We keep hearing from pike and inshore anglers who cast right-handed and want to wind with the left. I'd like a round baitcasting reel for them, crank on the left, line laid evenly by the reel itself. Plan on 20,000 a year, at a factory cost under 60 euros. We're a small-parts metal and moulding shop: no die casting, gear cutting with stock hobs only, and assembly by hand at the bench.

It has to clamp into a size 18 reel seat, which means an 18 mm rod and a foot 60 to 64 mm long and 12 to 16 mm wide. The palm side sits in the hand, so keep it under 75 mm across, including anything that sticks out there. Spool centre no more than 35 mm above the rod, whole reel no more than 420 g. It should take 250 m of 0.35 mm line and bring in at least 550 mm per crank turn when full. A big fish must be able to pull line out against a set resistance, adjustable from very light up to 60 N on a full spool, wet or dry. The crank must not run back in the angler's hand while that happens.

For casting, one thumb frees the spool with 15 N at most, wherever it presses, and starting to wind puts it back in gear. Lures run from 10 to 40 g, so the braking in the cast has to be adjustable. People will change that in a boat with a small screwdriver, so no loose fasteners to drop. The reel often lies on a rod rest with the spool free, and they need to hear a run. Expect salt spray, and owners who grease it when they remember.

---

**What a 60 N fish does to a small reel**

I size for 67 N of line pull, about a tenth over the brief. On a full 39.2 mm spool that is 67 × 19.6 = 1.31 N m.

1. **Spool and ratio.** 250 m of 0.35 mm line, counted as squares, needs 0.35² × 250,000 = 31 cm³. A spool 39.2 mm across with a 12 mm arbor holds about 34 cm³ to 1 mm below its rim. At that fill, 4.5:1 brings in only 526 mm a turn. I take 73 and 14 teeth, 5.21:1, which gives 609 mm there and 642 mm at the rim. Full drag is then 1.313 × 5.214 = 6.85 N m at the main gear, and 144 N on a grip at 47.4 mm radius.

2. **A built-up frame.** Die casting is out. Milling a one-piece frame starts from a bar 62 mm across and 47.4 mm long, 386 g of aluminium that mostly becomes swarf. The cost aim rules that out. Instead, two pressed brass rings, 1.2 mm thick, are staked to four posts. Each ring has a collar drawn inward to a 39.6 mm bore, which leaves 0.2 mm round the spool flange, less than the line's thickness. The pressed stainless foot is brazed directly under two posts, so the spool centre sits 27 mm above the rod.

3. **Gears that fit between spool and crank.** Module 0.4, for which hobs are stocked, puts the axes 17.4 mm apart. The teeth carry 6.85 N m / 14.6 mm = 469 N tangentially, 499 N along the line of pressure. Pinion root stress is about 469 / (5.5 × 0.4 × 0.34) = 630 MPa. Brass would yield, so both gears are hardened 420 stainless. The pinion runs in its own bushes, in the brake drum and the cap boss, which keeps that force off the axle's 3 mm journals.

**Letting line go, but not the crank**

4. **Four friction faces.** Carbon washers, 21 by 14.2 mm, have an effective radius of 8.9 mm. At a friction of 0.25, one face would need about 3,080 N of clamping; four need 770 N. A pair of 0.8 mm disc springs is rated at 797 N. Alone, it would run through the first 24 N of line pull in about 0.15 mm, under half a turn of the star. A light pair of 279 N in series spreads out that range. The star's M7 x 0.5 thread is left-handed, so it tightens the way the crank winds.

5. **Two stops against running back.** A roller bearing holds the crank at once. One of 10 x 14 x 12 mm is rated for 5.3 N m, which equals only 52 N of line, so I take 12 x 18 x 16, rated for 12.2 N m, in a steel housing. The price is 4 mm of width on the crank's side and about 20 g. A 14-tooth ratchet and dog alone would let the crank drop back up to 26 degrees every time. I use both: the roller for normal fishing, the dog for overload. A bronze spring pinches the ratchet and swings the dog clear in winding, so it is silent.

**The cast**

6. **Freeing the spool.** The pinion's slotted end drives a cross pin in the axle. The thumb bar moves a spring-steel slide 5 mm; its edges lift an acetal yoke, and the pinion with it, by 2.3 mm. It latches at 2.0 mm, which leaves about 0.4 mm beside the pin. The gears stay in mesh. When the crank turns, a tooth on the ratchet lifts the slide out of its catches.

7. **Braking that follows the speed.** Friction on the axle's end is steady, so a setting that tames the start also drags at the end of the cast. I keep it, under a serrated cap, as the fine adjustment. The main brake is six acetal blocks that spool speed throws against a brass drum. Each can be clicked off.

8. **Opening it in a boat.** The handle cover, mechanism plate and drive gears come off as one unit under three slotted nuts. Each nut's end is flared inside the cover, so it cannot drop out.

**Laying the line**

9. **A guide driven by the spool.** A crank-driven guide would stand still in the cast, and line from the far end of the spool would cross 35 mm sideways in less than 30 mm, at over 45 degrees. So moulded gears drive a crossed-groove worm from the spool. The price is a gear train that turns during the cast. The guide's stroke is 35 mm.

10. **Hearing a run.** A slider on the palm cover's rim swings an acetal tongue into the 17-tooth spool gear.

**Salt**

11. Foot, top cover, cap nut, bearing housing and three of the posts are polished stainless; the rings, the top post and the outer brass fittings are plated; side covers, star and spool are anodised aluminium. Apart from the O-ring under the tension cap, there are no seals. Gears need grease, the worm and bearings oil, and the drag washers run dry.

**Making**

- Rings and side covers: blanked, drawn, then pierced, each from sheet of one thickness.
- Plate, slide, dog and steel washers: press tools; the plate's slots and the slide have rounded corners.
- Frame posts, bosses, nuts and metal caps: turned; the staked ones have short necks.
- Main gear and pinion: turned, hobbed, hardened, ground on their running faces.
- Spool: turned from 6061 bar and anodised.
- Top cover and trip ratchet: metal injection moulded; each has a flat face to sinter on.
- Levelwind gears, yoke, blocks, thumb bar and grip: injection moulded.
- Bought: ball and roller bearings, disc springs, wave and plain washers, screws, clips, O-ring, spring pin.

**Assembly**

1. Braze the foot to its two posts. Stake the posts in the rings, with thumb bar and top cover between.
2. Hold the carriage in the frame, slide the worm and its tube through, then fit worm gear, pawl and cap.
3. Fit the spool with axle, gear and brake, then the clicker and the palm cover with its idler.
4. Stake drum, posts and pillars in the mechanism plate. Add slide, yoke, pinion and springs.
5. Stack shaft, ratchet with dog, washers, main gear and sleeve.
6. Close the handle cover. Fit tension cap, disc springs, star and crank, then the shaft clip, cap nut and lock plate.

**Check against the brief**

- Left-hand winding: met, the crank sits on the angler's left.
- Reel seat: met, foot 62 x 14.4 mm for an 18 mm rod, where 60 to 64 by 12 to 16 is asked.
- Palm side: met, 65 mm across the clicker's slider, under the 75 allowed.
- Spool centre: met, 27 mm above the rod, with 35 as the limit.
- Mass: 400 g budgeted; to be weighed.
- Line: met, 34 cm³ against 31.
- Retrieve: met, 609 mm when filled to 1 mm below the rim, and about 580 mm with just 250 m on, against 550.
- Line laid evenly: to be tested. The 35 mm stroke serves a spool 31 mm wide at the arbor and 38.6 mm at the rim.
- Drag of 60 N: to be tested dry, where a friction of 0.25 would give 67 N, and wet and greased, where at 0.2 the springs' rated load gives about 56 N. That rating is for three quarters of their travel; pressed flat, they give about 1.3 times as much, so 56 × 1.3 = 73 N. A star set for 60 N at 0.2 lets the drag pull 60 × 0.25/0.2 = 75 N once dry, for which gears, dog and main post must be worked out again; the model still has them as sized for 67 N. The light end is met: backed off, the star leaves the disc springs slack.
- Crank not running back: to be tested. A drag that pulls 75 N puts 6.85 × 75/67 = 7.7 N m on the roller bearing, which is rated for 12.2. That rating assumes a stiffer housing than a 1.5 mm steel wall in a thin cover. This wall also thins to 0.7 mm at its ends and leaves 2.2 mm of the bearing bare, so how far it gives under that torque must be worked out before release. If the bearing slips, the crank may drop back up to 26 degrees before the dog holds.
- Thumb force: estimated at 7 to 11 N greased, to be tested. Missed if the clutch runs dry, when a bar of plain glass-filled nylon may take up to 24 N at its palm end. The bar's nylon therefore holds PTFE, which slides dry, but how much that saves is not yet known. The bar can also cock by about a degree in its end play; pressed more than 11 mm toward the palm side, it may then take over 15 N. A wire stabiliser, as under a keyboard's space bar, must keep the bar's ends level; its pivots and its path past the bar's runner have to be worked out. The force must then be tested dry at both ends.
- Back in gear on winding: provided; to be tested greased and dry.
- Lures of 10 to 40 g: to be tested.
- Small screwdriver, nothing loose: met, the three nuts have 1 mm slots, and 5.6 mm flares behind 4.8 mm holes.
- Audible run: to be tested for loudness.
- Salt spray: to be tested. Worn anodising beside brass or stainless is the place to watch. So is the roller bearing, which is of plain bearing steel: its housing's 18.3 mm mouth leaves about 2 mm open round the 14 mm disc springs. A stainless ring with a 14.3 mm bore, pressed into the mouth, must close that gap; the model doesn't have it yet.
- Cost: not costed, so the 60 euros aren't shown; parts, tooling and bench time have to be added up. Pressed rings and covers, staked joints and moulded levelwind gears serve it.
- Volume of 20,000: the press tools and moulds are chosen for it.
- Known weak spot: the main post, at an estimated 280 MPa with 67 N on the line, relies on cold-worked 304, and on the one-way roller bearing to share a side load for which it has no rating. That stays open: a plain bearing for the shaft beside the rollers has to be designed, and the post's stress recalculated with it for a drag that pulls 75 N, which puts 161 N on the grip.

The model that follows doesn't yet have the steadied thumb bar. That holds up its release, since without it the reel falls short of what you asked for in thumb force.

design.py (build123d, millimetres) builds the pieces and their assembly, and ends with product, the parts list, where each made piece names the folder of its shop programs. Its other words: bodies: what moves as one, the first standing still; joins: how the copies of a body hold; joints: a tree, each at 0 in the pose drawn; holds_by: the pair that keeps a setting, or hand, or load; stops: copies that meet at the end of a range; couples: gears, screws, belts and cables; followers: pushed along until they touch; plucks: bent aside at the tip; springs: their two ends; order: each copy with the way it comes from, and how far; show: about six seconds of the product at work; stands: false if it is held, hung or bolted down; mounted: what a wall, door or bench holds; limbs: a latch, tab or flap that bends as part of its piece; carries: the load of its use; yearly: how many are made in a year; spec: the ratings, loads, sizes and flows of such a product. Part 1 of 2:

FILE: design.py
"""Round baitcasting reel, left-hand wind. The spool's axis runs along x, the rod along y; most pieces have that axis as their own z."""
import functools
from math import acos, atan2, cos, degrees, hypot, radians, sin, tan

from build123d import *


def polar(radius, angle):
    return radius * cos(radians(angle)), radius * sin(radians(angle))


# Frame. Stations are measured along x from its middle, places as (y, z) from the covers' centre.
BODY_D, FRAME, RING_T, PLATE_T = 62, 22.5, 1.2, 1.5
RING_OUT = FRAME + RING_T
PLATE_TOP = RING_OUT + PLATE_T
COLLAR_R, COLLAR_BORE, COLLAR_H = 21.1, 39.6, 3.2
POST_D, POST_NECK, STAKE_H = 5, 4, 0.5
POSTS = REAR_POST, TOP_POST, LOW_POST = [polar(26.5, a) for a in (0, 120, 240)]
FOOT_POST = (11.5, LOW_POST[1])
FOOT_L, FOOT_W, FOOT_TIP_W, FOOT_H, FOOT_T, ROD_D = 62, 14.4, 11.8, 5.7, 1.2, 18  # mates with a size 18 reel seat
PAD_L, PAD_W, PAD_H, SADDLE = 33, 10.5, 1.6, 1  # the posts lie in two saddles of the pad
FOOT_TOP = LOW_POST[1] - POST_D / 2 + SADDLE
CENTRE_Z = BODY_D / 2
HOOD_ANGLE, HOOD_R, HOOD_BASE, HOOD_W, HOOD_SLOT = 108, 31, 28.5, 17, (40, 4.6)
TONGUE_W, TONGUE_T = 5, 1

# Side covers
COVER_T, COVER_STEP, COVER_CORNER, STEP_X = 0.8, 0.4, 2, 30.6
COVER_FACE, BULGE_H, PALM_FACE, RIM_GAP = 36.3, 1.6, 33.5, 0.1
BULGE = [(-13.5, 14.3), (3, 10.8)]  # y and radius of its two ends
BULGE_FACE = COVER_FACE + BULGE_H
PILLARS = [(-0.5, 17.5), (-0.5, -17.5)]
PILLAR_D, PILOT_D, PILOT_H = 4.5, 3.5, 0.6  # the pillars' pilots centre the handle cover
REGISTER_D, REGISTER_H = BODY_D - 2 * COVER_T - 0.06, 0.6  # a step on the palm ring centres the palm cover

# Gears: modules, and tooth counts for 5.2:1
MODULE, DRIVE_MODULE, SHIFT, BACKLASH, GEAR_Z, PINION_Z = 0.5, 0.4, 0.6, 0.06, 73, 14
SPOOL_GEAR_Z, IDLER_BIG_Z, IDLER_SMALL_Z, WORM_GEAR_Z = 17, 53, 18, 18
SPOOL_Y = 2.6
DRIVE_Y = SPOOL_Y - DRIVE_MODULE * (GEAR_Z + PINION_Z) / 2
IDLER_Y = SPOOL_Y - MODULE * (SPOOL_GEAR_Z + IDLER_BIG_Z) / 2
WORM_Y = IDLER_Y - MODULE * (IDLER_SMALL_Z + WORM_GEAR_Z) / 2
TRAIN_X, LAYER, TRAIN_W = 24, 3, 5.3  # palm-side gears: first face, inner layer, both layers

# Spool, brake and cast control
SPOOL_D, ARBOR_D, SPOOL_END, FLANGE_X, ARBOR_X = 39.2, 12, 20.4, FRAME - COLLAR_H, 15.5
DISH_X, DISH_D, AXLE_D, JOURNAL_D, PIN_X, PIN_D, PIN_L = 17.6, 19, 4, 3, 21.1, 1.5, 6
AXLE_ENDS, SHIM_T, BEARING_W, BEARING_SEAT = (-33.4, 46.4), 0.3, 3, 6.99  # N7 seats for 683 bearings
BLOCKS, BLOCK_X, BLOCK_TRAVEL, DRUM_BORE, DRUM_X, DRUM_FLOOR = 6, DISH_X + 0.1, 1.4, 18.4, 18.3, 21
CAP_X, CAP_END, CAP_RIBS, RIB_MODULE = 40.6, 47.6, 40, 0.3
CAP_D = RIB_MODULE * (CAP_RIBS + 2)

# Clutch: the thumb bar pulls the slide down, which wedges the yoke out and lifts the pinion off the axle's pin;
# a turn of the crank drives a tooth of the trip ratchet against the slide's sprung finger and throws it back
PRESS, LIFT, LATCHED, RAMP, BRIDGE, SLIDE_T = 5, 2.3, 2, 3.3, 1, 0.8
WEDGES, WEDGE_W = [(4.5, 14), (4.5, -14)], 2
RETURN_AT, RETURN_D, RETURN_WIRE, RETURN_COILS, RETURN_FREE, RETURN_L = (12, -9), 3.5, 0.25, 13, 16.5, 11  # the slide's return spring
LUG, LUG_W, LUG_H = (25.8, -5.5), 2.6, 3
LUG_SLOT = (LUG_W + 0.3, LUG_H + PRESS + 0.4, 0.5)
SLIDE_TOP = PLATE_TOP + SLIDE_T
PINION_X, NECK_X, TEETH_X, TEETH_END, PINION_END, YOKE_T, YOKE_BOSS = 20.3, 23.9, 28.2, 33.9, 39.6, 2, 7
HEAD_BUSH, TAIL_BUSH = 6.5, 4.8  # the pinion runs in the brake drum and the cap boss, which keeps the teeth's 500 N off the axle
BAR_W, BAR_Y, BAR_TOP, BAR_BOTTOM, BAR_WALL = 32, (22.3, 32), 9.2, LUG[1] - LUG_H / 2, 1.6

# Drive shaft and drag
SHAFT_X, SHAFT_END, SHAFT_D, SHAFT_FLATS, SEAT_FLATS, POST_BORES, POST_STEP = 25.4, 65, 8, 6, 4.5, (4, 3), 49
THREAD_D, THREAD_PITCH = 7, 0.5  # left-handed, so that the star tightens the way the crank winds
RATCHET_X, RATCHET_T, RATCHET_ROOT, RATCHET_TIP, RATCHET_TEETH, TRIP_R, TRIP_TEETH = 26.4, 1.4, 11.4, 12.5, 14, 9, 2
# The roller bearing stops the crank at once, and the dog backs it up. The dog's spring pinches the ratchet, which swings it clear in winding
DOG_TURN, DOG_SWING, DOG_PIVOT, DOG_T, DOG_BORE = 145, 7, (13.1, -10.9), 1.2, 3.1
DOG_AT, DOG_X = tuple(Vector(DRIVE_Y, 0) + Vector(DOG_PIVOT).rotate(Axis.Z, DOG_TURN))[:2], RATCHET_X + (RATCHET_T - DOG_T) / 2
DRAG_D, FRICTION_T, WASHER_T, GEAR_W, GEAR_WEB, GEAR_BORE, EAR_W, EAR_R = 21, 0.5, 0.8, 5.5, 1.4, 14, 3, 12.3
GEAR_X = RATCHET_X + RATCHET_T + FRICTION_T
STACK = [GEAR_X + GEAR_WEB + k * (FRICTION_T + WASHER_T) for k in range(3)]
SLEEVE_D, SLEEVE_X, SLEEVE_END, ONE_WAY_END, ONE_WAY_L = 12, STACK[2] + FRICTION_T, 50.8, 50.4, 16
LIGHT_DISC, HEAVY_DISC = (0.5, 0.82), (0.8, 1.08)  # thickness and fitted height: a light pair for thin line, then a heavy pair

# Star and crank
STAR_X, STAR_T, STAR_ARMS, STAR_R, STAR_FOLD, STAR_TURN, HUB_NECK = 55.2, 2.5, 5, 27, (12.5, -10), 17, 9.6
HUB_X, STAR_EDGE, ARM_EDGE = SLEEVE_END + 2 * (LIGHT_DISC[1] + HEAVY_DISC[1]), 0.45, 0.3
ARM_X, ARM_T, CRANK_TURN = 58.7, 2.5, 199
ARM_FACE = ARM_X + ARM_T
ARM_JOG, ARM_SLOPE, ARM_SLANT, ARM_BEND, ARM_EYE, EYE_D, WEIGHT_AT = 18.8, 14, 15.2, 4, 45.3, 9.4, -46
ARM_HOLES, SLANT_HOLES = [(-14.3, 6.8), (-24.2, 6), (-34, 5)], [(22.4, 6), (31.6, 4.2)]  # place and size
LOCK_T, LOCK_SCREW, NUT_AF, RIVET_D = 1.5, 12.4, 10, 4.5
GRIP_R = ARM_EYE + (2 * ARM_BEND + ARM_T) * sin(radians(ARM_SLOPE)) - ARM_SLANT * (1 - cos(radians(ARM_SLOPE)))
EYE_FACE = ARM_FACE - ARM_SLANT * sin(radians(ARM_SLOPE)) - (2 * ARM_BEND + ARM_T) * (1 - cos(radians(ARM_SLOPE)))
SPINDLE_D, SPINDLE_L, COLLAR_T, ROOT_D, ROOT_L = 5, 26, 2, 6.5, 12
GRIP_X, GRIP_TURN, CORE_BORE = EYE_FACE + COLLAR_T + 0.1, 9, 6.4
GRIP_T, DIMPLE_AT, DIMPLE_R = 16, 30.5, 50
GRIP_ROWS = [(2, 6.1, 6.1), (7, 6.1, 6.1), (12, 6.1, 6.1), (16, 6.5, 6.3), (19, 7.8, 6.8), (21.5, 10.5, 7.5), (23.5, 14, 8.2), (25.5, 17.8, 8.8),
             (28, 21.3, 9.3), (32.5, 23, 9.6), (36, 21.8, 9.1), (39, 17.5, 7.6), (42, 11.4, 5.2)]  # height, half width, half thickness
GRIP_L = GRIP_ROWS[-1][0]

# Levelwind
TUBE_D, TUBE_END_D, TUBE_BORE, TUBE_FLAT, SEAT_D, SEAT_W = 8, 7.4, 5.5, 3.4, 5.99, 2.5  # N7 seats for MR63 bearings
WORM_D, LEAD, GROOVE_W, GROOVE_ROOT, WORM_TURNS = 5, 5.6, 1, 3.2, 6
STROKE = LEAD * (WORM_TURNS + 0.25)
CARRIAGE_X, CARRIAGE_W, BALL_D, PAWL_D, PAWL_END, PAWL_ANGLE = 1.1, 9, 13.2, 3.5, 10.6, 21
WIRE_D, WIRE_GAP, WIRE_Y, WIRE_FOOT, WIRE_RISE, WIRE_R, WIRE_BEND, WIRE_RUN = 1.3, 3.8, 0.5, 4.8, 2.6, 15, 49, 4.8
WIRE_SEAT, WIRE_FLOAT = WIRE_D + 0.05, 0.4  # each leg stands in a short slot, which takes up the bent wire's spread and fills with solder
TRACK_W, TRACK_L, TRACK_DEPTH = 1.5, STROKE + 6, 3.5

# Clicker
CLICK_AT, CLICK_TRAVEL, CLICK_NECK, CLICK_T, CLICK_W, CLICK_TURN = 39, 20, 8, 1.5, 5, 30


def chamfered(points):
    """(diameter, z) corners of a turned outline; a third number chamfers that corner."""
    out = []
    for before, (d, z, *size), after in zip([points[-1], *points], points, [*points[1:], points[0]]):
        for other in (before, after) if size else ():
            f = size[0] / hypot((other[0] - d) / 2, other[1] - z)
            out.append((d + (other[0] - d) * f, z + (other[1] - z) * f))
        out += [] if size else [(d, z)]
    return out


def turned(outside, inside=()):
    """A round body from its outside and its bore, each listed from low z to high z."""
    with BuildPart() as body:
        with BuildSketch(Plane.XZ):
            Polygon(*[(d / 2, z) for d, z in chamfered([*outside, *inside[::-1]])], align=None)
        revolve(axis=Axis.Z)
    return body.part


def ring(outside, bore, thickness):
    with BuildPart() as washer:
        with BuildSketch():
            Circle(outside / 2)
            Circle(bore / 2, mode=Mode.SUBTRACT)
        extrude(amount=thickness)
    return washer.part


def rounded(corners):
    """A face from (x, y) corners; a third number rounds that corner."""
    with BuildSketch() as shape:
        Polygon(*[c[:2] for c in corners], align=None)
        for x, y, radius in (c for c in corners if len(c) == 3):
            fillet(shape.vertices().sort_by_distance((x, y, 0))[0], radius)
    return shape.sketch


def flatted(diameter, across, one=False):
    """A circle with two flats, or with only the one toward -y."""
    with BuildSketch() as shape:
        Circle(diameter / 2)
        with Locations((0, -across / 2)):
            Rectangle(diameter + 1, diameter + 1 if one else across, align=(Align.CENTER, Align.MIN), mode=Mode.INTERSECT)
    return shape.sketch


def involute(teeth, shift=0, backlash=BACKLASH, module=MODULE, outside=None):
    """A spur gear's outline at 20 degrees, with a tooth on +x; outside shortens the tips."""
    pitch, pressure = module * teeth / 2, radians(20)
    base, tip, root = pitch * cos(pressure), outside / 2 if outside else pitch + module * (1 + shift), pitch - module * (1.25 - shift)
    roll = lambda r: tan(acos(min(base / r, 1))) - acos(min(base / r, 1))
    half = lambda r: 90 / teeth + degrees((module * shift * tan(pressure) - backlash / 2) / pitch + roll(pitch) - roll(r))
    flank = [root, *[max(root, base) * (1 - f) + tip * f for f in (0.25, 0.6)], tip]
    edges = []
    for a in (360 * k / teeth for k in range(teeth)):
        up, down = [polar(r, a - half(r)) for r in flank], [polar(r, a + half(r)) for r in flank[::-1]]
        edges += [Edge.make_spline([Vector(p) for p in up]), Edge.make_three_point_arc(up[-1], polar(tip, a), down[0]),
                  Edge.make_spline([Vector(p) for p in down]), Edge.make_three_point_arc(down[-1], polar(root, a + 180 / teeth), polar(root, a + 360 / teeth - half(root)))]
    return Face(Wire(edges))


def folded(sheet, x, angle, thickness, radius):
    """Bends all that lies beyond x up by the angle, on the inside radius."""
    fixed, free = (sheet.split(Plane.YZ.offset(x), keep=side) for side in (Keep.BOTTOM, Keep.TOP))
    hinge = Axis((x, 0, thickness + radius if angle > 0 else -radius), (0, -angle, 0))
    return fixed + [Solid.revolve(fixed.faces().sort_by(Axis.X)[-1], abs(angle), hinge), free.rotate(hinge, abs(angle))]


def staked(neck, head, start, end):
    """Outline of a neck through a sheet from start to end, and of the head that is staked beyond it."""
    top = end + (STAKE_H if end > start else -STAKE_H)
    return sorted([(neck, start), (neck, end), (head, end), (head, top)][:: 1 if end > start else -1], key=lambda p: p[1])


def sunk(neck, start, end):
    """Outline of a neck through a sheet from start to end, where it is staked flush into a countersink."""
    way = 1 if end > start else -1
    return [(neck, start), (neck, end - way * STAKE_H), (neck + 2 * STAKE_H, end)][::way]


def tapped(diameter, pitch, depth, face, way):
    """Bore of a blind thread that opens at z = face and runs the given way."""
    floor = face + way * (depth + 2 * pitch)
    return [(diameter, face), (diameter, face + way * depth), (diameter - pitch, face + way * depth), (diameter - pitch, floor), (0, floor + way * 0.3 * (diameter - pitch))][::way]


# ---- Frame

def ring_form(lift=0):
    """The solid under a frame ring's outer face, or under the face that lies lift above it."""
    slope = atan2(COLLAR_H, COLLAR_R - COLLAR_BORE / 2)
    corner, deep = COLLAR_R - (RING_T - lift) * tan(slope / 2), COLLAR_H + 0.5
    with BuildPart() as form:
        with BuildSketch(Plane.XZ):
            add(rounded([(0, -5), (45, -5), (45, lift), (corner, lift, 2 * RING_T - lift), (corner - deep / tan(slope), lift + deep, RING_T + lift), (0, lift + deep)]))
        revolve(axis=Axis.Z)
    return Pos(SPOOL_Y, 0) * form.part


def ring_holes(side):
    """Side 1 is the palm ring, -1 the handle ring; both have their collar toward their own +z."""
    with BuildSketch() as holes:
        with Locations((SPOOL_Y, 0)):
            Circle(COLLAR_BORE / 2)
        with Locations(*[(y, side * z) for y, z in [*POSTS, FOOT_POST]]):
            Circle(POST_NECK / 2 + 0.025)
        with Locations((WORM_Y, 0)):  # the worm tube slides in through the handle ring, and is keyed in the palm ring
            if side > 0:
                add(flatted(TUBE_END_D + 0.1, 2 * TUBE_FLAT + 0.1, one=True))
            else:
                Circle(TUBE_D / 2 + 0.05)
        with Locations(Location(polar(HOOD_BASE + TONGUE_T / 2, side * HOOD_ANGLE), side * HOOD_ANGLE)):
            RectangleRounded(TONGUE_T + 0.2, TONGUE_W + 0.6, 0.3)
        if side < 0:
            with Locations((LUG[0], PRESS / 2 - LUG[1])):
                RectangleRounded(*LUG_SLOT)
            with Locations((DOG_AT[0], -DOG_AT[1])):  # room for the dog post's head
                Circle(2.3)
    return holes.sketch


def frame_ring(side):
    with BuildPart() as plate:
        add(ring_form(RING_T))
        add(ring_form(), mode=Mode.SUBTRACT)
        Cylinder(BODY_D / 2, 20, mode=Mode.INTERSECT)
        extrude(ring_holes(side), amount=10, both=True, mode=Mode.SUBTRACT)
        with Locations(*[(y, side * z) for y, z in [*POSTS, FOOT_POST]]):  # countersinks for the posts
            Cone(POST_NECK / 2 + STAKE_H, POST_NECK / 2, STAKE_H, align=(Align.CENTER, Align.CENTER, Align.MIN), mode=Mode.SUBTRACT)
        if side > 0:
            add(ring(BODY_D + 1, REGISTER_D, REGISTER_H), mode=Mode.SUBTRACT)
    return plate.part


def make_palm_ring():
    return frame_ring(1)


def make_handle_ring():
    return frame_ring(-1)


POST_MIDDLE = [*sunk(POST_NECK, -FRAME, -RING_OUT), (POST_D, -FRAME, 0.2), (POST_D, FRAME, 0.2), *sunk(POST_NECK, FRAME, RING_OUT)]
FOOT_POST_OUT = [(0, -RING_OUT), *POST_MIDDLE, (0, RING_OUT)]
STUD_D, SPACER_D, SPACER_END, STUD_END = 3, 3.2, COVER_T - PALM_FACE, 34.5
POST_OUT = [(SPACER_D, SPACER_END), (SPACER_D, -RING_OUT), *POST_MIDDLE, (STUD_D, RING_OUT), (STUD_D, STUD_END, 0.4), (0, STUD_END)]
POST_IN = tapped(2, 0.4, 5, SPACER_END, 1)


def make_post():
    return turned(POST_OUT, POST_IN)


def make_foot_post():
    return turned(FOOT_POST_OUT)


def make_top_post():
    with BuildPart() as post:
        add(make_post())
        with BuildSketch(Plane.YZ.offset(POST_D / 2)):  # track for the line guide's tip
            SlotOverall(TRACK_L, TRACK_W, rotation=90)
        extrude(amount=-TRACK_DEPTH, mode=Mode.SUBTRACT)
    return post.part


def foot_form(inset=0):
    """The solid under the foot's top face, or under the face that lies inset below it."""
    with BuildPart() as form:
        with Locations((0, 0, -PAD_H - FOOT_T - ROD_D / 2)):
            Cylinder(ROD_D / 2 + FOOT_T - inset, FOOT_L + 10, rotation=(90, 0, 0))
        for drop in (0, 5.5):  # the pad that the posts lie on
            with BuildSketch(Plane.XY.offset(-inset - drop)):
                RectangleRounded(PAD_W + 0.8 * drop - 1.6 * inset, PAD_L + 4.2 * drop - 0.4 * inset, 2 + 0.6 * (drop - inset))
        loft()
        with Locations(*[(0, y, POST_D / 2 - SADDLE) for y, _ in (LOW_POST, FOOT_POST)]):
            Cylinder(POST_D / 2 + 0.03 + inset, FOOT_W, rotation=(0, 90, 0), mode=Mode.SUBTRACT)
    return form.part


FOOT_PLAN = [(sx * w / 2, sy * y, r) for sx, sy, way in ((1, 1, 1), (-1, 1, -1), (-1, -1, 1), (1, -1, -1)) for w, y, r in [(FOOT_W, 21, 20), (FOOT_TIP_W, FOOT_L / 2, 2)][::way]]


def make_foot():
    with BuildPart() as foot:
        add(foot_form())
        add(foot_form(FOOT_T), mode=Mode.SUBTRACT)
        extrude(rounded(FOOT_PLAN), amount=-FOOT_H, mode=Mode.INTERSECT)
    return foot.part


def make_top_cover():
    with BuildPart() as hood:
        with BuildSketch():
            Rectangle(2 * FRAME - 0.2, HOOD_W)
        extrude(amount=HOOD_R - HOOD_BASE + 0.1, taper=1)
        with Locations((0, 0, -HOOD_BASE)):
            Cylinder(HOOD_R, BODY_D, rotation=(0, 90, 0), mode=Mode.INTERSECT)
        fillet(hood.edges().filter_by(Axis.X).sort_by(Axis.Z)[-2:], 1)
        with BuildSketch(), Locations((0, 1)):
            SlotOverall(*HOOD_SLOT)
        extrude(amount=3, mode=Mode.SUBTRACT)
        with BuildSketch(), GridLocations(2 * FRAME, 0, 2, 1):  # tongues that lie in the rings
            Rectangle(2 * RING_T - 0.2, TONGUE_W)
        extrude(amount=TONGUE_T)
    return hood.part


# ---- Side covers

def cup_form(rim, face, inset):
    """The solid within a side cover's outside, or within the face that lies inset under it; it runs on past the rim."""
    big, small, step, top = BODY_D / 2 - inset, BODY_D / 2 - COVER_STEP - inset, STEP_X - rim - 0.35 * inset, face - rim - inset
    with BuildPart() as form:
        with BuildSketch(Plane.XZ):
            add(rounded([(0, -2), (big, -2), (big, step - 0.25), (small, step + 0.25), (small, top, COVER_CORNER - inset), (0, top)]))
        revolve(axis=Axis.Z)
    return form.part


def handle_cover_form(inset=0):
    (y0, r0), (y1, r1) = BULGE
    lean = degrees(acos((r0 - r1) / (y1 - y0)))
    with BuildPart() as form:
        add(cup_form(PLATE_TOP, COVER_FACE, inset))
        for rise in (0, BULGE_H):  # the bulge over the drag and the pinion
            big, small = (r - rise - 0.41 * inset for r in (r0, r1))
            (a, b), (c, d) = polar(big, lean), polar(small, lean)
            with BuildSketch(Plane.XY.offset(COVER_FACE - PLATE_TOP - inset + rise)):
                with BuildLine():
                    ThreePointArc((y0 + a, b), (y0 - big, 0), (y0 + a, -b))
                    Line((y0 + a, -b), (y1 + c, -d))
                    ThreePointArc((y1 + c, -d), (y1 + small, 0), (y1 + c, d))
                    Line((y1 + c, d), (y0 + a, b))
                make_face()
        loft()
    return form.part


def palm_cover_form(inset=0):
    return cup_form(RING_OUT, PALM_FACE, inset)


HOUSING_NECK, BOSS_NECK, IDLER_NECK = 19.4, 8.6, 3
HANDLE_COVER_HOLES = [((DRIVE_Y, 0), HOUSING_NECK + 0.05), ((SPOOL_Y, 0), BOSS_NECK + 0.05), *[(p, 4.8) for p in POSTS], *[(p, PILOT_D + 0.05) for p in PILLARS]]
PALM_COVER_HOLES = [((SPOOL_Y, 0), BOSS_NECK + 0.05), ((IDLER_Y, 0), IDLER_NECK + 0.05), *[(p, 2.2) for p in POSTS]]
NOTCH_AT, NOTCH_H = CLICK_TRAVEL / 2 - CLICK_AT, CLICK_T + 0.2
NOTCH_W = BODY_D * sin(radians((CLICK_TRAVEL + CLICK_NECK) / 2))


def side_cover(form, holes, rim=RIM_GAP):
    with BuildPart() as cover:
        add(form())
        add(form(COVER_T), mode=Mode.SUBTRACT)
        split(bisect_by=Plane.XY.offset(rim))
        for place, diameter in holes:
            with Locations(place):
                Hole(diameter / 2)
    return cover.part

def make_handle_cover():
    return side_cover(handle_cover_form, HANDLE_COVER_HOLES)


def make_palm_cover():
    with BuildPart() as cover:
        add(side_cover(palm_cover_form, PALM_COVER_HOLES, RIM_GAP - REGISTER_H))
        with PolarLocations(BODY_D / 2, 1, NOTCH_AT):  # notch for the clicker
            Box(6, NOTCH_W, 2 * NOTCH_H, mode=Mode.SUBTRACT)
    return cover.part


# The shank's end is flared inside the cover, which keeps the nut from dropping out
THUMB_NUT_OUT = [*staked(4.6, 5.6, 0, -6.5), (6, 0), (6, 2.7, 0.3), (0, 2.7)]
THUMB_NUT_IN = [(3.6, -7), (3.6, -6), *tapped(3, 0.5, 5, -6, 1)]
THUMB_SLOT = 1


def make_thumb_nut():
    with BuildPart() as nut:
        add(turned(THUMB_NUT_OUT, THUMB_NUT_IN))
        with Locations((0, 0, THUMB_NUT_OUT[-1][1])):
            Box(8, THUMB_SLOT, 2 * THUMB_SLOT, mode=Mode.SUBTRACT)
    return nut.part

INSIDE_END = -COVER_T - STAKE_H
HOUSING_STEPS = [x - BULGE_FACE for x in (50, ONE_WAY_END, 53.4)]  # the first barrel stiffens the bearing's seat, the last covers the disc springs
ONE_WAY_SEAT = 17.97  # press fit for the 18 mm one-way bearing
# The knurled neck carries the one-way bearing's torque into the cover
HOUSING_OUT = [*staked(HOUSING_NECK, 20.2, 0, -COVER_T), (21.8, 0), (21.8, 0.9, 0.3), (21, 0.9), (21, HOUSING_STEPS[0], 0.3), (19.4, HOUSING_STEPS[0]),
               (19.4, HOUSING_STEPS[1]), (19.2, HOUSING_STEPS[1] + 0.3), (19.2, HOUSING_STEPS[2])]
HOUSING_IN = [(ONE_WAY_SEAT, INSIDE_END), (ONE_WAY_SEAT, HOUSING_STEPS[1]), (18.3, HOUSING_STEPS[1] + 0.6), (18.3, HOUSING_STEPS[2])]


def make_bearing_housing():
    return turned(HOUSING_OUT, HOUSING_IN)


BOSS_SEAT, BOSS_H, O_RING_AT, CAP_MOUTH = 4.2, 7.2, 3.7, 2.1  # the cap has 0.5 of spare travel each way
CAP_BOSS_OUT = [*staked(BOSS_NECK, 9.4, 0, -COVER_T), (11.5, 0), (11.5, 0.7, 0.2), (10, 0.7), (10, O_RING_AT - 0.65), (8.6, O_RING_AT - 0.65),
                (8.6, O_RING_AT + 0.65), (10, O_RING_AT + 0.65), (10, BOSS_H, 0.35)]
CAP_BOSS_IN = [(TAIL_BUSH, INSIDE_END), (TAIL_BUSH, BOSS_SEAT - 0.3), (6, BOSS_SEAT - 0.3), (6, BOSS_SEAT), (BEARING_SEAT, BOSS_SEAT), (BEARING_SEAT, BOSS_H)]


def make_cap_boss():
    return turned(CAP_BOSS_OUT, CAP_BOSS_IN)


CAP_H, CAP_FLOOR = CAP_END - CAP_X, AXLE_ENDS[1] - CAP_X
SHIM_D, SHIM_FLATS = 5.85, 5.3  # the shim is pressed flush into the cap's floor, where its six corners bite
SHIM_SEAT = (SHIM_D - 0.1, CAP_FLOOR + SHIM_T)
CAP_OUT = [(CAP_D, 0, 0.2), (CAP_D, CAP_H, 0.7), (0, CAP_H)]
CAP_IN = [(10.3, 0), (10.3, CAP_MOUTH), (10, CAP_MOUTH), (10, CAP_FLOOR - 0.75), (9.5, CAP_FLOOR - 0.75), (9.5, CAP_FLOOR), (SHIM_SEAT[0], CAP_FLOOR), SHIM_SEAT, (0, SHIM_SEAT[1])]


def make_tension_cap():
    with BuildPart() as cap:
        add(turned(CAP_OUT, CAP_IN))
        with BuildSketch(), PolarLocations(CAP_D / 2 - 2.25 * RIB_MODULE, CAP_RIBS, 180 / CAP_RIBS):  # serrations
            Polygon((0, 0.11), (0, -0.11), (0.75, -0.41), (0.75, 0.41), align=None)
        extrude(amount=CAP_H, mode=Mode.SUBTRACT)
    return cap.part


def make_thrust_shim():
    with BuildPart() as shim:
        with BuildSketch():
            Circle(SHIM_D / 2)
            RegularPolygon(SHIM_FLATS / 2, 6, major_radius=False, mode=Mode.INTERSECT)
        extrude(amount=SHIM_T)
    return shim.part


PALM_SEAT, PALM_FLOOR = -0.5, -AXLE_ENDS[0] + SHIM_T - PALM_FACE  # the boss on the palm cover
PALM_BOSS_OUT = [(10.5, PALM_SEAT - BEARING_W - 0.2, 0.3), (10.5, -COVER_T), *staked(BOSS_NECK, 9.4, -COVER_T, 0), (7.6, STAKE_H), (7.6, 1.7, 0.3), (0, 1.7)]
PALM_BOSS_IN = [(BEARING_SEAT, PALM_BOSS_OUT[0][1]), (BEARING_SEAT, PALM_SEAT), (6, PALM_SEAT), (6, PALM_FLOOR), (0, PALM_FLOOR)]


def make_palm_boss():
    return turned(PALM_BOSS_OUT, PALM_BOSS_IN)


def sector(inner, outer, start, end):
    with BuildSketch() as shape:
        with BuildLine():
            far, near = (CenterArc((0, 0), r, start, end - start) for r in (outer, inner))
            Line(far @ 0, near @ 0)
            Line(far @ 1, near @ 1)
        make_face()
    return shape.sketch


CLICK_PEGS, PEG_R, PEG_H = (-45, -86), 27.7, PALM_FACE - COVER_T - RING_OUT - 0.25
CRESCENT_R, CRESCENT_ENDS = REAR_POST[0] + SPACER_D / 2 + 0.1, (-146, 8)


def make_clicker():
    wall, outside, base = BODY_D / 2 - COVER_T - 0.1, BODY_D / 2 + 0.1, Plane.XY.rotated((0, 0, CLICK_TURN))
    with BuildPart() as clicker:
        with BuildSketch(base):  # thumb slider on the rim
            with BuildLine():
                seat = CenterArc((0, 0), outside, -CLICK_AT - 24, 48)
                Polyline(seat @ 0, *[polar(outside + h, a - CLICK_AT) for a, h in ((-23, 1.2), (-14, 1), (2, 2.8), (18, 1.4), (23, 1))], seat @ 1)
            make_face()
        extrude(amount=CLICK_W)
        with BuildSketch(base):  # tongue, and a crescent whose ends run between the cover's wall and two posts
            add(sector(wall - 1, outside + 0.5, -CLICK_AT - CLICK_NECK / 2, -CLICK_AT + CLICK_NECK / 2))
            add(sector(26.5, wall, -96, -28))
            add(sector(CRESCENT_R, wall, *CRESCENT_ENDS))
            Polygon((2.2, -5.2), (1.5, -6.4), (1.5, -27), (2.9, -27), (2.9, -6.4), align=None)
        extrude(amount=CLICK_T)
        with BuildSketch(base):  # detent arm: its cam bends it past the top post, and touches that at both ends of the travel
            add(sector(21.9, wall, -96, -91))
            add(sector(21.9, 23.9, -146, -91))
            Polygon(*[polar(r, a - 120 - CLICK_TRAVEL / 2) for r, a in ((23.7, -15.8), (25.8, -6), (25.7, 7), (23.7, 11), (23.7, 0))], align=None)
        extrude(amount=3)
        with BuildSketch(base), Locations(*[polar(PEG_R, a) for a in CLICK_PEGS]):  # pegs that keep it flat on the ring
            Circle(1)
        extrude(amount=PEG_H, taper=1)
    return clicker.part


# ---- Spool and brake

SPOOL_HALF = [(ARBOR_D, ARBOR_X), (SPOOL_D, FLANGE_X), (SPOOL_D, SPOOL_END), (SPOOL_D - 2, SPOOL_END), (DISH_D, DISH_X), (AXLE_D, DISH_X)]
SPOOL_FILLET = 3


def make_spool():
    with BuildPart() as spool:
        add(turned([(d, -z) for d, z in SPOOL_HALF[::-1]] + SPOOL_HALF))
        fillet(spool.edges().filter_by(GeomType.CIRCLE).filter_by(lambda e: abs(e.radius - ARBOR_D / 2) < 0.01), SPOOL_FILLET)
    return spool.part


# The spool slides over the axle's ground body; it and the brake carrier are pressed on a short knurled land
AXLE_STEPS, AXLE_FLAT, LAND_X, LAND_D, HUB_BORE = (-TRAIN_X - TRAIN_W, PIN_X + 1.4), 1.55, 11, AXLE_D + 0.09, AXLE_D - 0.09
AXLE_OUT = [(0, AXLE_ENDS[0]), (JOURNAL_D - 0.01, AXLE_ENDS[0], 0.4), (JOURNAL_D - 0.01, AXLE_STEPS[0]), (AXLE_D - 0.01, AXLE_STEPS[0], 0.2),
            (AXLE_D - 0.01, LAND_X), (LAND_D, LAND_X), (LAND_D, AXLE_STEPS[1]), (JOURNAL_D - 0.01, AXLE_STEPS[1]), (JOURNAL_D - 0.01, AXLE_ENDS[1], 0.4), (0, AXLE_ENDS[1])]


def make_axle():
    with BuildPart() as axle:
        add(turned(AXLE_OUT))
        with Locations((0, -AXLE_FLAT, -TRAIN_X)):  # flat for the spool gear
            Box(5, 1, 6, align=(Align.CENTER, Align.MAX, Align.MAX), mode=Mode.SUBTRACT)
        with Locations(Plane.XZ.shift_origin((0, 0, PIN_X))):
            Hole(PIN_D / 2)
    return axle.part


def make_spool_gear():
    with BuildPart() as gear:
        with BuildSketch():
            add(involute(SPOOL_GEAR_Z, backlash=0.08))
            add(flatted(HUB_BORE, 2 * AXLE_FLAT, one=True), mode=Mode.SUBTRACT)
        extrude(amount=TRAIN_W)
    return gear.part


# Each block is a clip astride an arm of the carrier: pushed in, its hooks click behind a bead; pulled out, it flies as far as the arm's head
CARRIER_R, ARM_W, BLOCK_H, BEAD_AT, HEAD_AT = 6.6, 1.2, 1.55, 4.1, 5.65
BLOCK_LEG = [(CARRIER_R + 0.1, 1.85), (3.4, 1.85), (3.4, 1.05), (3.75, ARM_W / 2 + 0.05), (4.15, 1.05), (CARRIER_R + 0.1, 1.05)]


def make_brake_carrier():
    with BuildPart() as carrier:
        with BuildSketch():
            Circle(3.3)
            with PolarLocations(CARRIER_R / 2, BLOCKS):
                Rectangle(CARRIER_R, ARM_W)
            with PolarLocations(BEAD_AT, BLOCKS):
                SlotOverall(ARM_W + 0.34, 1, rotation=90)
            with PolarLocations(HEAD_AT, BLOCKS):
                Rectangle(1, ARM_W + 0.7, align=(Align.MIN, Align.CENTER))
            Circle(CARRIER_R, mode=Mode.INTERSECT)
        extrude(amount=BLOCK_H + 0.2)
        with BuildSketch(Plane.XY.offset(BLOCK_H + 0.2)):  # the blocks lie between this disc and the spool
            Circle(CARRIER_R)
        extrude(amount=0.8)
        Hole(AXLE_D / 2)
    return carrier.part


def make_brake_block():
    with BuildPart() as block:
        with BuildSketch():  # shoe
            with Locations((CARRIER_R + 0.05, 0)):
                Rectangle(2, 2 * BLOCK_LEG[0][1], align=(Align.MIN, Align.CENTER))
            with Locations((-BLOCK_TRAVEL, 0)):
                Circle(DRUM_BORE / 2, mode=Mode.INTERSECT)
        extrude(amount=DRUM_FLOOR - BLOCK_X - 0.3)
        with BuildSketch():
            Polygon(*BLOCK_LEG, align=None)
            mirror(about=Plane.XZ)
        extrude(amount=BLOCK_H)
    return block.part


DRUM_NECK, DRUM_H = 9.6, RING_OUT - DRUM_X  # the blocks fly out against this drum
DRUM_OUT = [(DRUM_BORE + 1.6, -DRUM_H), (DRUM_BORE + 1.6, 0, 0.2), *staked(DRUM_NECK, 10.4, 0, PLATE_T)]
DRUM_IN = [(DRUM_BORE + 0.9, -DRUM_H), (DRUM_BORE, 0.6 - DRUM_H), (DRUM_BORE, DRUM_FLOOR - RING_OUT), (HEAD_BUSH, DRUM_FLOOR - RING_OUT), (HEAD_BUSH, PLATE_T + STAKE_H)]


def make_brake_drum():
    return turned(DRUM_OUT, DRUM_IN)


# ---- Mechanism plate and clutch

MAIN_NECK = 4.2
PLATE_HOLES = [((SPOOL_Y, 0), DRUM_NECK + 0.05), ((DRIVE_Y, 0), MAIN_NECK + 0.05), ((WORM_Y, 0), 5), *[(p, STUD_D + 0.1) for p in POSTS], *[(p, 3.05) for p in [*PILLARS, DOG_AT]]]


def make_mechanism_plate():
    with BuildPart() as plate:
        with BuildSketch():
            Circle(BODY_D / 2)
            for place, diameter in PLATE_HOLES:
                with Locations(place):
                    Circle(diameter / 2, mode=Mode.SUBTRACT)
            with Locations((LUG[0], LUG[1] - PRESS / 2)):
                RectangleRounded(*LUG_SLOT, mode=Mode.SUBTRACT)
            with Locations(*[(y, z + 0.7) for y, z in WEDGES]):
                RectangleRounded(WEDGE_W + 0.8, 4.4, 0.6, mode=Mode.SUBTRACT)
            with Locations(RETURN_AT):  # the return spring lies in this window, and bears on its lower end
                RectangleRounded(RETURN_D + 0.4, RETURN_L, 0.4, align=(Align.CENTER, Align.MAX), mode=Mode.SUBTRACT)
        extrude(amount=PLATE_T)
    return plate.part


CLIP_AT, POST_FLANGE, (POST_ROOT, POST_TIP) = SHAFT_END + 0.05 - PLATE_TOP, 0.6, (d - 0.05 for d in POST_BORES)
MAIN_POST_OUT = [(0, -PLATE_T - STAKE_H), *staked(MAIN_NECK, 5.2, 0, -PLATE_T), (6, 0), (6, POST_FLANGE), (POST_ROOT, POST_FLANGE), (POST_ROOT, POST_STEP - 1.3 - PLATE_TOP),
                 (POST_TIP, POST_STEP - 0.3 - PLATE_TOP), (POST_TIP, CLIP_AT), (1.9, CLIP_AT), (1.9, CLIP_AT + 0.55), (POST_TIP, CLIP_AT + 0.55), (POST_TIP, CLIP_AT + 1.4, 0.2), (0, CLIP_AT + 1.4)]


def make_main_post():
    return turned(MAIN_POST_OUT)


PILLAR_H = COVER_FACE - COVER_T - PLATE_TOP  # the cover is screwed onto the pillars
PILLAR_OUT = [(0, -PLATE_T - STAKE_H), *staked(3, 3.8, 0, -PLATE_T), (PILLAR_D, 0), (PILLAR_D, PILLAR_H), (PILOT_D, PILLAR_H), (PILOT_D, PILLAR_H + PILOT_H, 0.1)]
PILLAR_IN = tapped(2.5, 0.45, 5.6, PILLAR_H + PILOT_H, -1)


def make_pillar():
    return turned(PILLAR_OUT, PILLAR_IN)


FORK = LUG[1] + LUG_H / 2 + 0.05, LUG[1] - LUG_H / 2 - 0.05
# The finger's nose dips 0.8 into the trip teeth's circle: it springs past a tooth that stands in its way, and rides up on one that turns
NOSE, FINGER_ROOT = (DRIVE_Y + TRIP_R - 0.9, PRESS + 0.5), (-6.9, -19.5)
FINGER_W, FINGER_TIP_W = 1.4, 1.1  # wider at its root, so that it lifts the slide out of its catches before it gives way
FINGER = [(FINGER_ROOT[0] + FINGER_W, FINGER_ROOT[1], 0.7), (NOSE[0] + 1.5 + FINGER_TIP_W, NOSE[1] + 1.5, 0.3), (NOSE[0] + 1.5, NOSE[1] + 1.5, 0.3), (*NOSE, 0.25),
          (NOSE[0] + 1.4, NOSE[1] - 1.4, 0.3), FINGER_ROOT]
SPRING_TONGUE = [(RETURN_AT[0] + y, RETURN_AT[1] - z, r) for y, z, r in ((-3, 0, 0.5), (-1.2, 0, 0.2), (-1.2, RETURN_L + 1, 0.8), (1.2, RETURN_L + 1, 0.8), (1.2, 0, 0.2))]
SLIDE_PLAN = [(FINGER_ROOT[0], -21.6, 1), (RETURN_AT[0] - 3, -21.6, 3), *SPRING_TONGUE, (26.4, RETURN_AT[1], 0.6), (26.4, FORK[1], 0.6), (23.5, FORK[1], 1), (23.5, FORK[0], 1),
              (26.4, FORK[0], 0.6), (26.4, FORK[0] + 1.6, 0.6), (13.5, FORK[0] + 1.6, 3), (13.5, 13, 3), (4, 26.4, 3), (-3.9, 26.4, 2), (-3.9, 10.6, 2),
              (8.3, 10.6, 3), (8.3, -6.5, 3), (-3.9, -6.5, 3), (-3.9, FINGER_ROOT[1], 0.7), *FINGER]
CATCH = PRESS - RAMP - BRIDGE
WEDGE = [(-1.1, 0), (-1.1, 1.1 * (LIFT - LATCHED) / CATCH - LIFT), (0, -LIFT), (1.5, 0.85 - LIFT), (RAMP, 0)]  # flatter toward its tip, where the springs press most


def make_clutch_slide():
    with BuildPart() as slide:
        with BuildSketch():
            add(rounded(SLIDE_PLAN))  # fork for the thumb bar at the rear, trip finger at the front
            with Locations(*[(y, z + PRESS / 2) for y, z in PILLARS]):
                SlotCenterToCenter(PRESS, PILLAR_D + 0.15, rotation=90, mode=Mode.SUBTRACT)
            with Locations(*[(y, z + RAMP) for y, z in WEDGES]):  # windows whose edges lift the yoke's wedges
                RectangleRounded(WEDGE_W + 0.8, RAMP + 1.4, 0.3, align=(Align.CENTER, Align.MAX), mode=Mode.SUBTRACT)
            with Locations(*[(y, z + RAMP + BRIDGE) for y, z in WEDGES]):  # the wedges' tips drop into these catches
                RectangleRounded(WEDGE_W + 0.8, 1.8, 0.3, align=(Align.CENTER, Align.MIN), mode=Mode.SUBTRACT)
        extrude(amount=SLIDE_T)
    return slide.part


def make_return_spring():
    return ring(RETURN_D, RETURN_D - 2 * RETURN_WIRE, RETURN_L)


PINION_NECK = 4.6
SPRING_D, SPRING_WIRE, SPRING_COILS, SPRING_FREE, SPRING_X = 3.8, 0.3, 7.5, 10.7, SLIDE_TOP + YOKE_T
SPRING_L = COVER_FACE - COVER_T - SPRING_X


def make_yoke():
    with BuildPart() as yoke:
        with BuildSketch():
            add(rounded([(1, -13), (-2, -15), (-0.5, -20.7), (7.5, -20.7, 4), (7.5, 20.7, 4), (-0.5, 20.7), (-2, 15), (1, 13)]))
        extrude(amount=YOKE_T)
        with BuildSketch(), Locations(*PILLARS):  # long guides, so that the wedges cannot jam it
            Circle(PILLAR_D / 2 + 1.2)
        extrude(amount=YOKE_BOSS)
        with BuildSketch(), Locations(*WEDGES):  # the springs stand on pegs right over the wedges
            Circle(SPRING_D / 2 - SPRING_WIRE - 0.15)
        extrude(amount=YOKE_BOSS, taper=1)
        with BuildSketch(Plane.XY.offset(NECK_X + 0.1 - SLIDE_TOP)), Locations((SPOOL_Y, 0)):  # saddle in the pinion's neck
            add(flatted(HEAD_BUSH - 0.25, 3.2, one=True), rotation=-90)
        extrude(amount=TEETH_X - NECK_X - 0.2)
        for y, z in WEDGES:
            with BuildSketch(Plane.YZ.offset(y)), Locations((z, 0)):
                Polygon(*WEDGE, align=None)
            extrude(amount=WEDGE_W / 2, both=True)
        with BuildSketch():
            SlotCenterToCenter(2 * SPOOL_Y, PINION_NECK + 0.25)
            with Locations(*PILLARS):
                Circle(PILLAR_D / 2 + 0.1)
        extrude(amount=YOKE_BOSS, both=True, mode=Mode.SUBTRACT)
    return yoke.part


def make_yoke_spring():
    return ring(SPRING_D, SPRING_D - 2 * SPRING_WIRE, SPRING_L)


PINION_TIP, PIN_SLOT = 6.7, (1.8, 2.2)  # tips shortened, to leave a land
PINION_HEAD, PINION_TEETH, PINION_TAIL, PINION_L = (x - PINION_X for x in (NECK_X, TEETH_X, TEETH_END, PINION_END))
PINION_OUT = [(HEAD_BUSH - 0.06, 0, 0.2), (HEAD_BUSH - 0.06, PINION_HEAD), (PINION_NECK, PINION_HEAD), (PINION_NECK, PINION_TEETH), (PINION_TIP, PINION_TEETH),
              (PINION_TIP, PINION_TAIL), (TAIL_BUSH - 0.06, PINION_TAIL), (TAIL_BUSH - 0.06, PINION_L, 0.2)]
PINION_IN = [(4.4, 0), (4.4, 2.8), (JOURNAL_D + 0.2, 2.8), (JOURNAL_D + 0.2, PINION_L)]


def make_pinion():
    with BuildPart() as pinion:
        add(turned([(0, 0), *PINION_OUT[:4], *PINION_OUT[6:], (0, PINION_L)]))
        with BuildSketch(Plane.XY.offset(PINION_TEETH)):
            add(involute(PINION_Z, SHIFT, module=DRIVE_MODULE, outside=PINION_TIP))
        extrude(amount=PINION_TAIL - PINION_TEETH)
        add(turned([(0, 0), *PINION_IN, (0, PINION_L)]), mode=Mode.SUBTRACT)
        Box(PIN_SLOT[0], 8, 2 * PIN_SLOT[1], mode=Mode.SUBTRACT)
    return pinion.part


def bar_form(inset=0):
    """The thumb bar's pad, or its hollow; z = 0 is its underside."""
    half, (front, back) = BAR_W / 2 - inset, BAR_Y
    with BuildPart() as form:
        with BuildSketch():
            add(rounded([(-half, front + inset * 0.8), (half, front + inset * 0.8), (half, back - inset, 8 - inset), (-half, back - inset, 8 - inset)]))
        extrude(amount=BAR_TOP - BAR_BOTTOM - inset)
        draft(form.faces().sort_by(Axis.Z)[1:-1], Plane.XY, 1)
        if not inset:
            fillet(form.edges().group_by(Axis.Z)[-1], 2)
    return form.part


def bar_track():
    """Room for the rear post through the thumb bar."""
    with BuildPart() as track:
        with BuildSketch(Plane.YZ), Locations((REAR_POST[0], PRESS / 2 - BAR_BOTTOM)):
            SlotCenterToCenter(PRESS, POST_D + 0.3, rotation=90)
        extrude(amount=FRAME + 20, both=True)
    return track.part


CHEEK_X, RUNNER = FRAME - 0.25, [(24.3, 0), (22, -5.5), (14.5, -12.5), (14.5, -14.5), (17, -14.5), (25.5, -7), (30.6, 0)]  # the cheeks leave the nylon room to swell
RUNNER_BACK = Plane((FRAME - 5.2, 0, 0), z_dir=(1, 0, 0.2))

def make_thumb_bar():
    with BuildPart() as bar:
        add(bar_form())
        with BuildSketch(), Locations((0, 24.3)):  # cheeks that run between the rings
            Rectangle(2 * FRAME + 1, 6.3, align=(Align.CENTER, Align.MIN))
        extrude(amount=9, taper=1)
        Box(2 * CHEEK_X, 100, 100, mode=Mode.INTERSECT)
        add(bar_form(BAR_WALL), mode=Mode.SUBTRACT)
        add(bar_track(), mode=Mode.SUBTRACT)
        with BuildSketch(Plane.YZ.offset(BAR_W / 2)), Locations((LUG[0], LUG_H / 2)):  # lug that drives the clutch slide
            Rectangle(LUG_W, LUG_H)
        extrude(amount=SLIDE_TOP + 0.8 - BAR_W / 2)
        with BuildSketch(Plane.YZ.offset(CHEEK_X)) as runner:  # bears on the handle ring, so that the bar cannot cock
            Polygon(*RUNNER, align=None)
        add(extrude(runner.sketch, -6, mode=Mode.PRIVATE).split(RUNNER_BACK))
    return bar.part


# ---- Drive and drag

SHAFT_L, SHAFT_STEP, SHAFT_SEAT, SHAFT_FLANGE = SHAFT_END - SHAFT_X, SLEEVE_END - 1.3 - SHAFT_X, ARM_X - SHAFT_X, RATCHET_X - SHAFT_X
SHAFT_OUT = [(11, 0), (11, SHAFT_FLANGE), (SHAFT_D - 0.04, SHAFT_FLANGE), (SHAFT_D - 0.04, SHAFT_STEP, 0.2), (THREAD_D, SHAFT_STEP), (THREAD_D, SHAFT_L, 0.5)]
SHAFT_IN = [(6.2, 0), *[(d, PLATE_TOP + POST_FLANGE - SHAFT_X) for d in (6.2, POST_BORES[0])], (POST_BORES[0], POST_STEP - SHAFT_X),
            (POST_BORES[1], POST_STEP + 0.3 - SHAFT_X), (POST_BORES[1], SHAFT_L)]


def make_drive_shaft():
    with BuildPart() as shaft:
        add(turned(SHAFT_OUT, SHAFT_IN))
        for start, across in ((SHAFT_FLANGE, SHAFT_FLATS), (SHAFT_SEAT, SEAT_FLATS)):
            with BuildSketch(Plane.XY.offset(start)), GridLocations(0, across - 0.04 + 3, 1, 2):
                Rectangle(10, 3)
            extrude(amount=SHAFT_L, mode=Mode.SUBTRACT)
    return shaft.part

def keyhole():
    return flatted(SHAFT_D + 0.05, SHAFT_FLATS + 0.05)


RATCHET_PLAN = [polar(r, DOG_TURN - CRANK_TURN + 360 * k / RATCHET_TEETH + a) for k in range(RATCHET_TEETH) for r, a in ((RATCHET_ROOT, 0), (RATCHET_TIP, 0), (RATCHET_TIP, 3))]


def make_trip_ratchet(thickness=RATCHET_T):
    with BuildPart() as ratchet:
        with BuildSketch():
            Polygon(*RATCHET_PLAN, align=None)
            add(keyhole(), mode=Mode.SUBTRACT)
        extrude(amount=thickness)
        with BuildSketch(), PolarLocations(TRIP_R, TRIP_TEETH, 110 - CRANK_TURN):  # pointed trip teeth
            Polygon((-3.3, -1.5), (0, -0.2), (0, 0.2), (-3.3, 1.5), align=None)
        extrude(amount=-SHAFT_FLANGE)
    return ratchet.part


LEAF_T, LEAF_W, LEAF_BACK, LEAF_REACH, LEAF_TURN = 0.2, 5, 3, 6.3, 140  # the dog's spring is folded round a flat on its hub
DOG_SEAT, DOG_PIN = DOG_X - LEAF_T - 0.05 - PLATE_TOP, DOG_BORE - 0.2  # the pin runs free in the punched dog and in both leaves of its spring
DOG_POST_OUT = [(0, -PLATE_T - STAKE_H), *staked(3, 3.8, 0, -PLATE_T), (5, 0), (5, DOG_SEAT), (DOG_PIN, DOG_SEAT), (DOG_PIN, 4, 0.2), (0, 4)]


def make_dog_post():
    return turned(DOG_POST_OUT)


def make_dog():
    with BuildPart() as dog:
        with BuildSketch():
            add(flatted(7.2, 2 * LEAF_BACK, one=True), rotation=LEAF_TURN - 90)
            Polygon((3.5, 0.8), (3, 9.6), (0, 10.6), (-1.6, 10.6), (-1, 2), align=None)  # its heel stops on the cover's wall
            Circle(DOG_BORE / 2, mode=Mode.SUBTRACT)
        extrude(amount=DOG_T)
    return dog.part


def make_dog_spring():
    """Its two leaves are drawn as they lie on the dog; the ratchet spreads each by 0.1."""
    with BuildPart() as spring:
        with BuildSketch(Plane.XZ):
            for gap, mode in ((DOG_T + 2 * LEAF_T, Mode.ADD), (DOG_T, Mode.SUBTRACT)):
                with Locations((0, DOG_T / 2)):
                    SlotCenterPoint((LEAF_REACH, 0), (-LEAF_BACK, 0), gap, mode=mode)
        extrude(amount=LEAF_W / 2, both=True)
        with BuildSketch(), Locations((LEAF_REACH, 0)):
            RectangleRounded(3 * LEAF_REACH, LEAF_W, 2, align=(Align.MAX, Align.CENTER))
        extrude(amount=2 * DOG_T, both=True, mode=Mode.INTERSECT)
        Hole(DOG_BORE / 2)
    return spring.part


GEAR_TIP = DRIVE_MODULE * (GEAR_Z + 2 - 2 * SHIFT)
GEAR_IN = [(GEAR_BORE, 0), (GEAR_BORE, GEAR_WEB), (DRAG_D + 0.4, GEAR_WEB), (DRAG_D + 0.4, GEAR_W)]
EAR_DEPTH, BUSH_D, BUSH_L = 2.7, GEAR_BORE - 0.08, GEAR_WEB + 2 * FRICTION_T - 0.3


def make_main_gear():
    with BuildPart() as gear:
        extrude(involute(GEAR_Z, -SHIFT, module=DRIVE_MODULE), amount=GEAR_W)
        add(turned([(0, 0), *GEAR_IN, (0, GEAR_W)]), mode=Mode.SUBTRACT)
        with BuildSketch(Plane.XY.offset(GEAR_W)):  # notches for the eared washer
            SlotOverall(2 * EAR_R + 0.2, EAR_W)
        extrude(amount=-EAR_DEPTH, mode=Mode.SUBTRACT)
    return gear.part


def make_gear_bush():
    """Keyed to the shaft, it gives the gear a round journal when the drag slips."""
    with BuildPart() as bush:
        with BuildSketch():
            Circle(BUSH_D / 2)
            add(keyhole(), mode=Mode.SUBTRACT)
        extrude(amount=BUSH_L)
    return bush.part


def make_friction_washer():
    return ring(DRAG_D, GEAR_BORE + 0.2, FRICTION_T)


def make_keyed_washer():
    with BuildPart() as washer:
        with BuildSketch():
            Circle(DRAG_D / 2)
            add(keyhole(), mode=Mode.SUBTRACT)
        extrude(amount=WASHER_T)
    return washer.part


def make_eared_washer():
    with BuildPart() as washer:
        with BuildSketch():
            Circle(DRAG_D / 2)
            SlotOverall(2 * EAR_R, EAR_W - 0.15)
            Circle(SHAFT_D / 2 + 0.15, mode=Mode.SUBTRACT)
        extrude(amount=WASHER_T)
    return washer.part


SLEEVE_L, FLANGE_T = SLEEVE_END - SLEEVE_X, 1.4
SLEEVE_OUT = [(0, 0), (DRAG_D, 0), (DRAG_D, FLANGE_T), (SLEEVE_D, FLANGE_T), (SLEEVE_D, SLEEVE_L, 0.2), (0, SLEEVE_L)]


def make_sleeve():
    with BuildPart() as sleeve:
        add(turned(SLEEVE_OUT))
        extrude(keyhole(), amount=SLEEVE_L, mode=Mode.SUBTRACT)
    return sleeve.part


# ---- Star and crank

STAR_SIDE = [(polar(4.6, -180 / STAR_ARMS), 6.2), ((21.5, -3), 12), ((STAR_R, -1.7), 1.5), ((STAR_R, 1.7), 1.5), ((21.5, 3), 12)]
STAR_PLAN = [(*polar(hypot(x, y), degrees(atan2(y, x)) + 360 * k / STAR_ARMS), r) for k in range(STAR_ARMS) for (x, y), r in STAR_SIDE]


def make_star():
    with BuildPart() as blank:
        extrude(rounded(STAR_PLAN), amount=STAR_T)
        fillet(blank.edges().filter_by(Plane.XY), STAR_EDGE)
        with Locations((0, 0, STAR_T)):
            CounterSinkHole(HUB_NECK / 2 + 0.025, HUB_NECK / 2 + STAKE_H, counter_sink_angle=90)
    star = blank.part
    for _ in range(STAR_ARMS):  # each arm is bent toward the reel
        star = folded(star, *STAR_FOLD, STAR_T, STAR_T).rotate(Axis.Z, 360 / STAR_ARMS)
    return star


# The neck is knurled, so that the star cannot slip on it
HUB_OUT = [(13.7, HUB_X - STAR_X), (13.7, 0), *sunk(HUB_NECK, 0, STAR_T)]
HUB_IN = [(THREAD_D, HUB_X - STAR_X), (THREAD_D, STAR_T)]


def make_star_hub():
    return turned(HUB_OUT, HUB_IN)
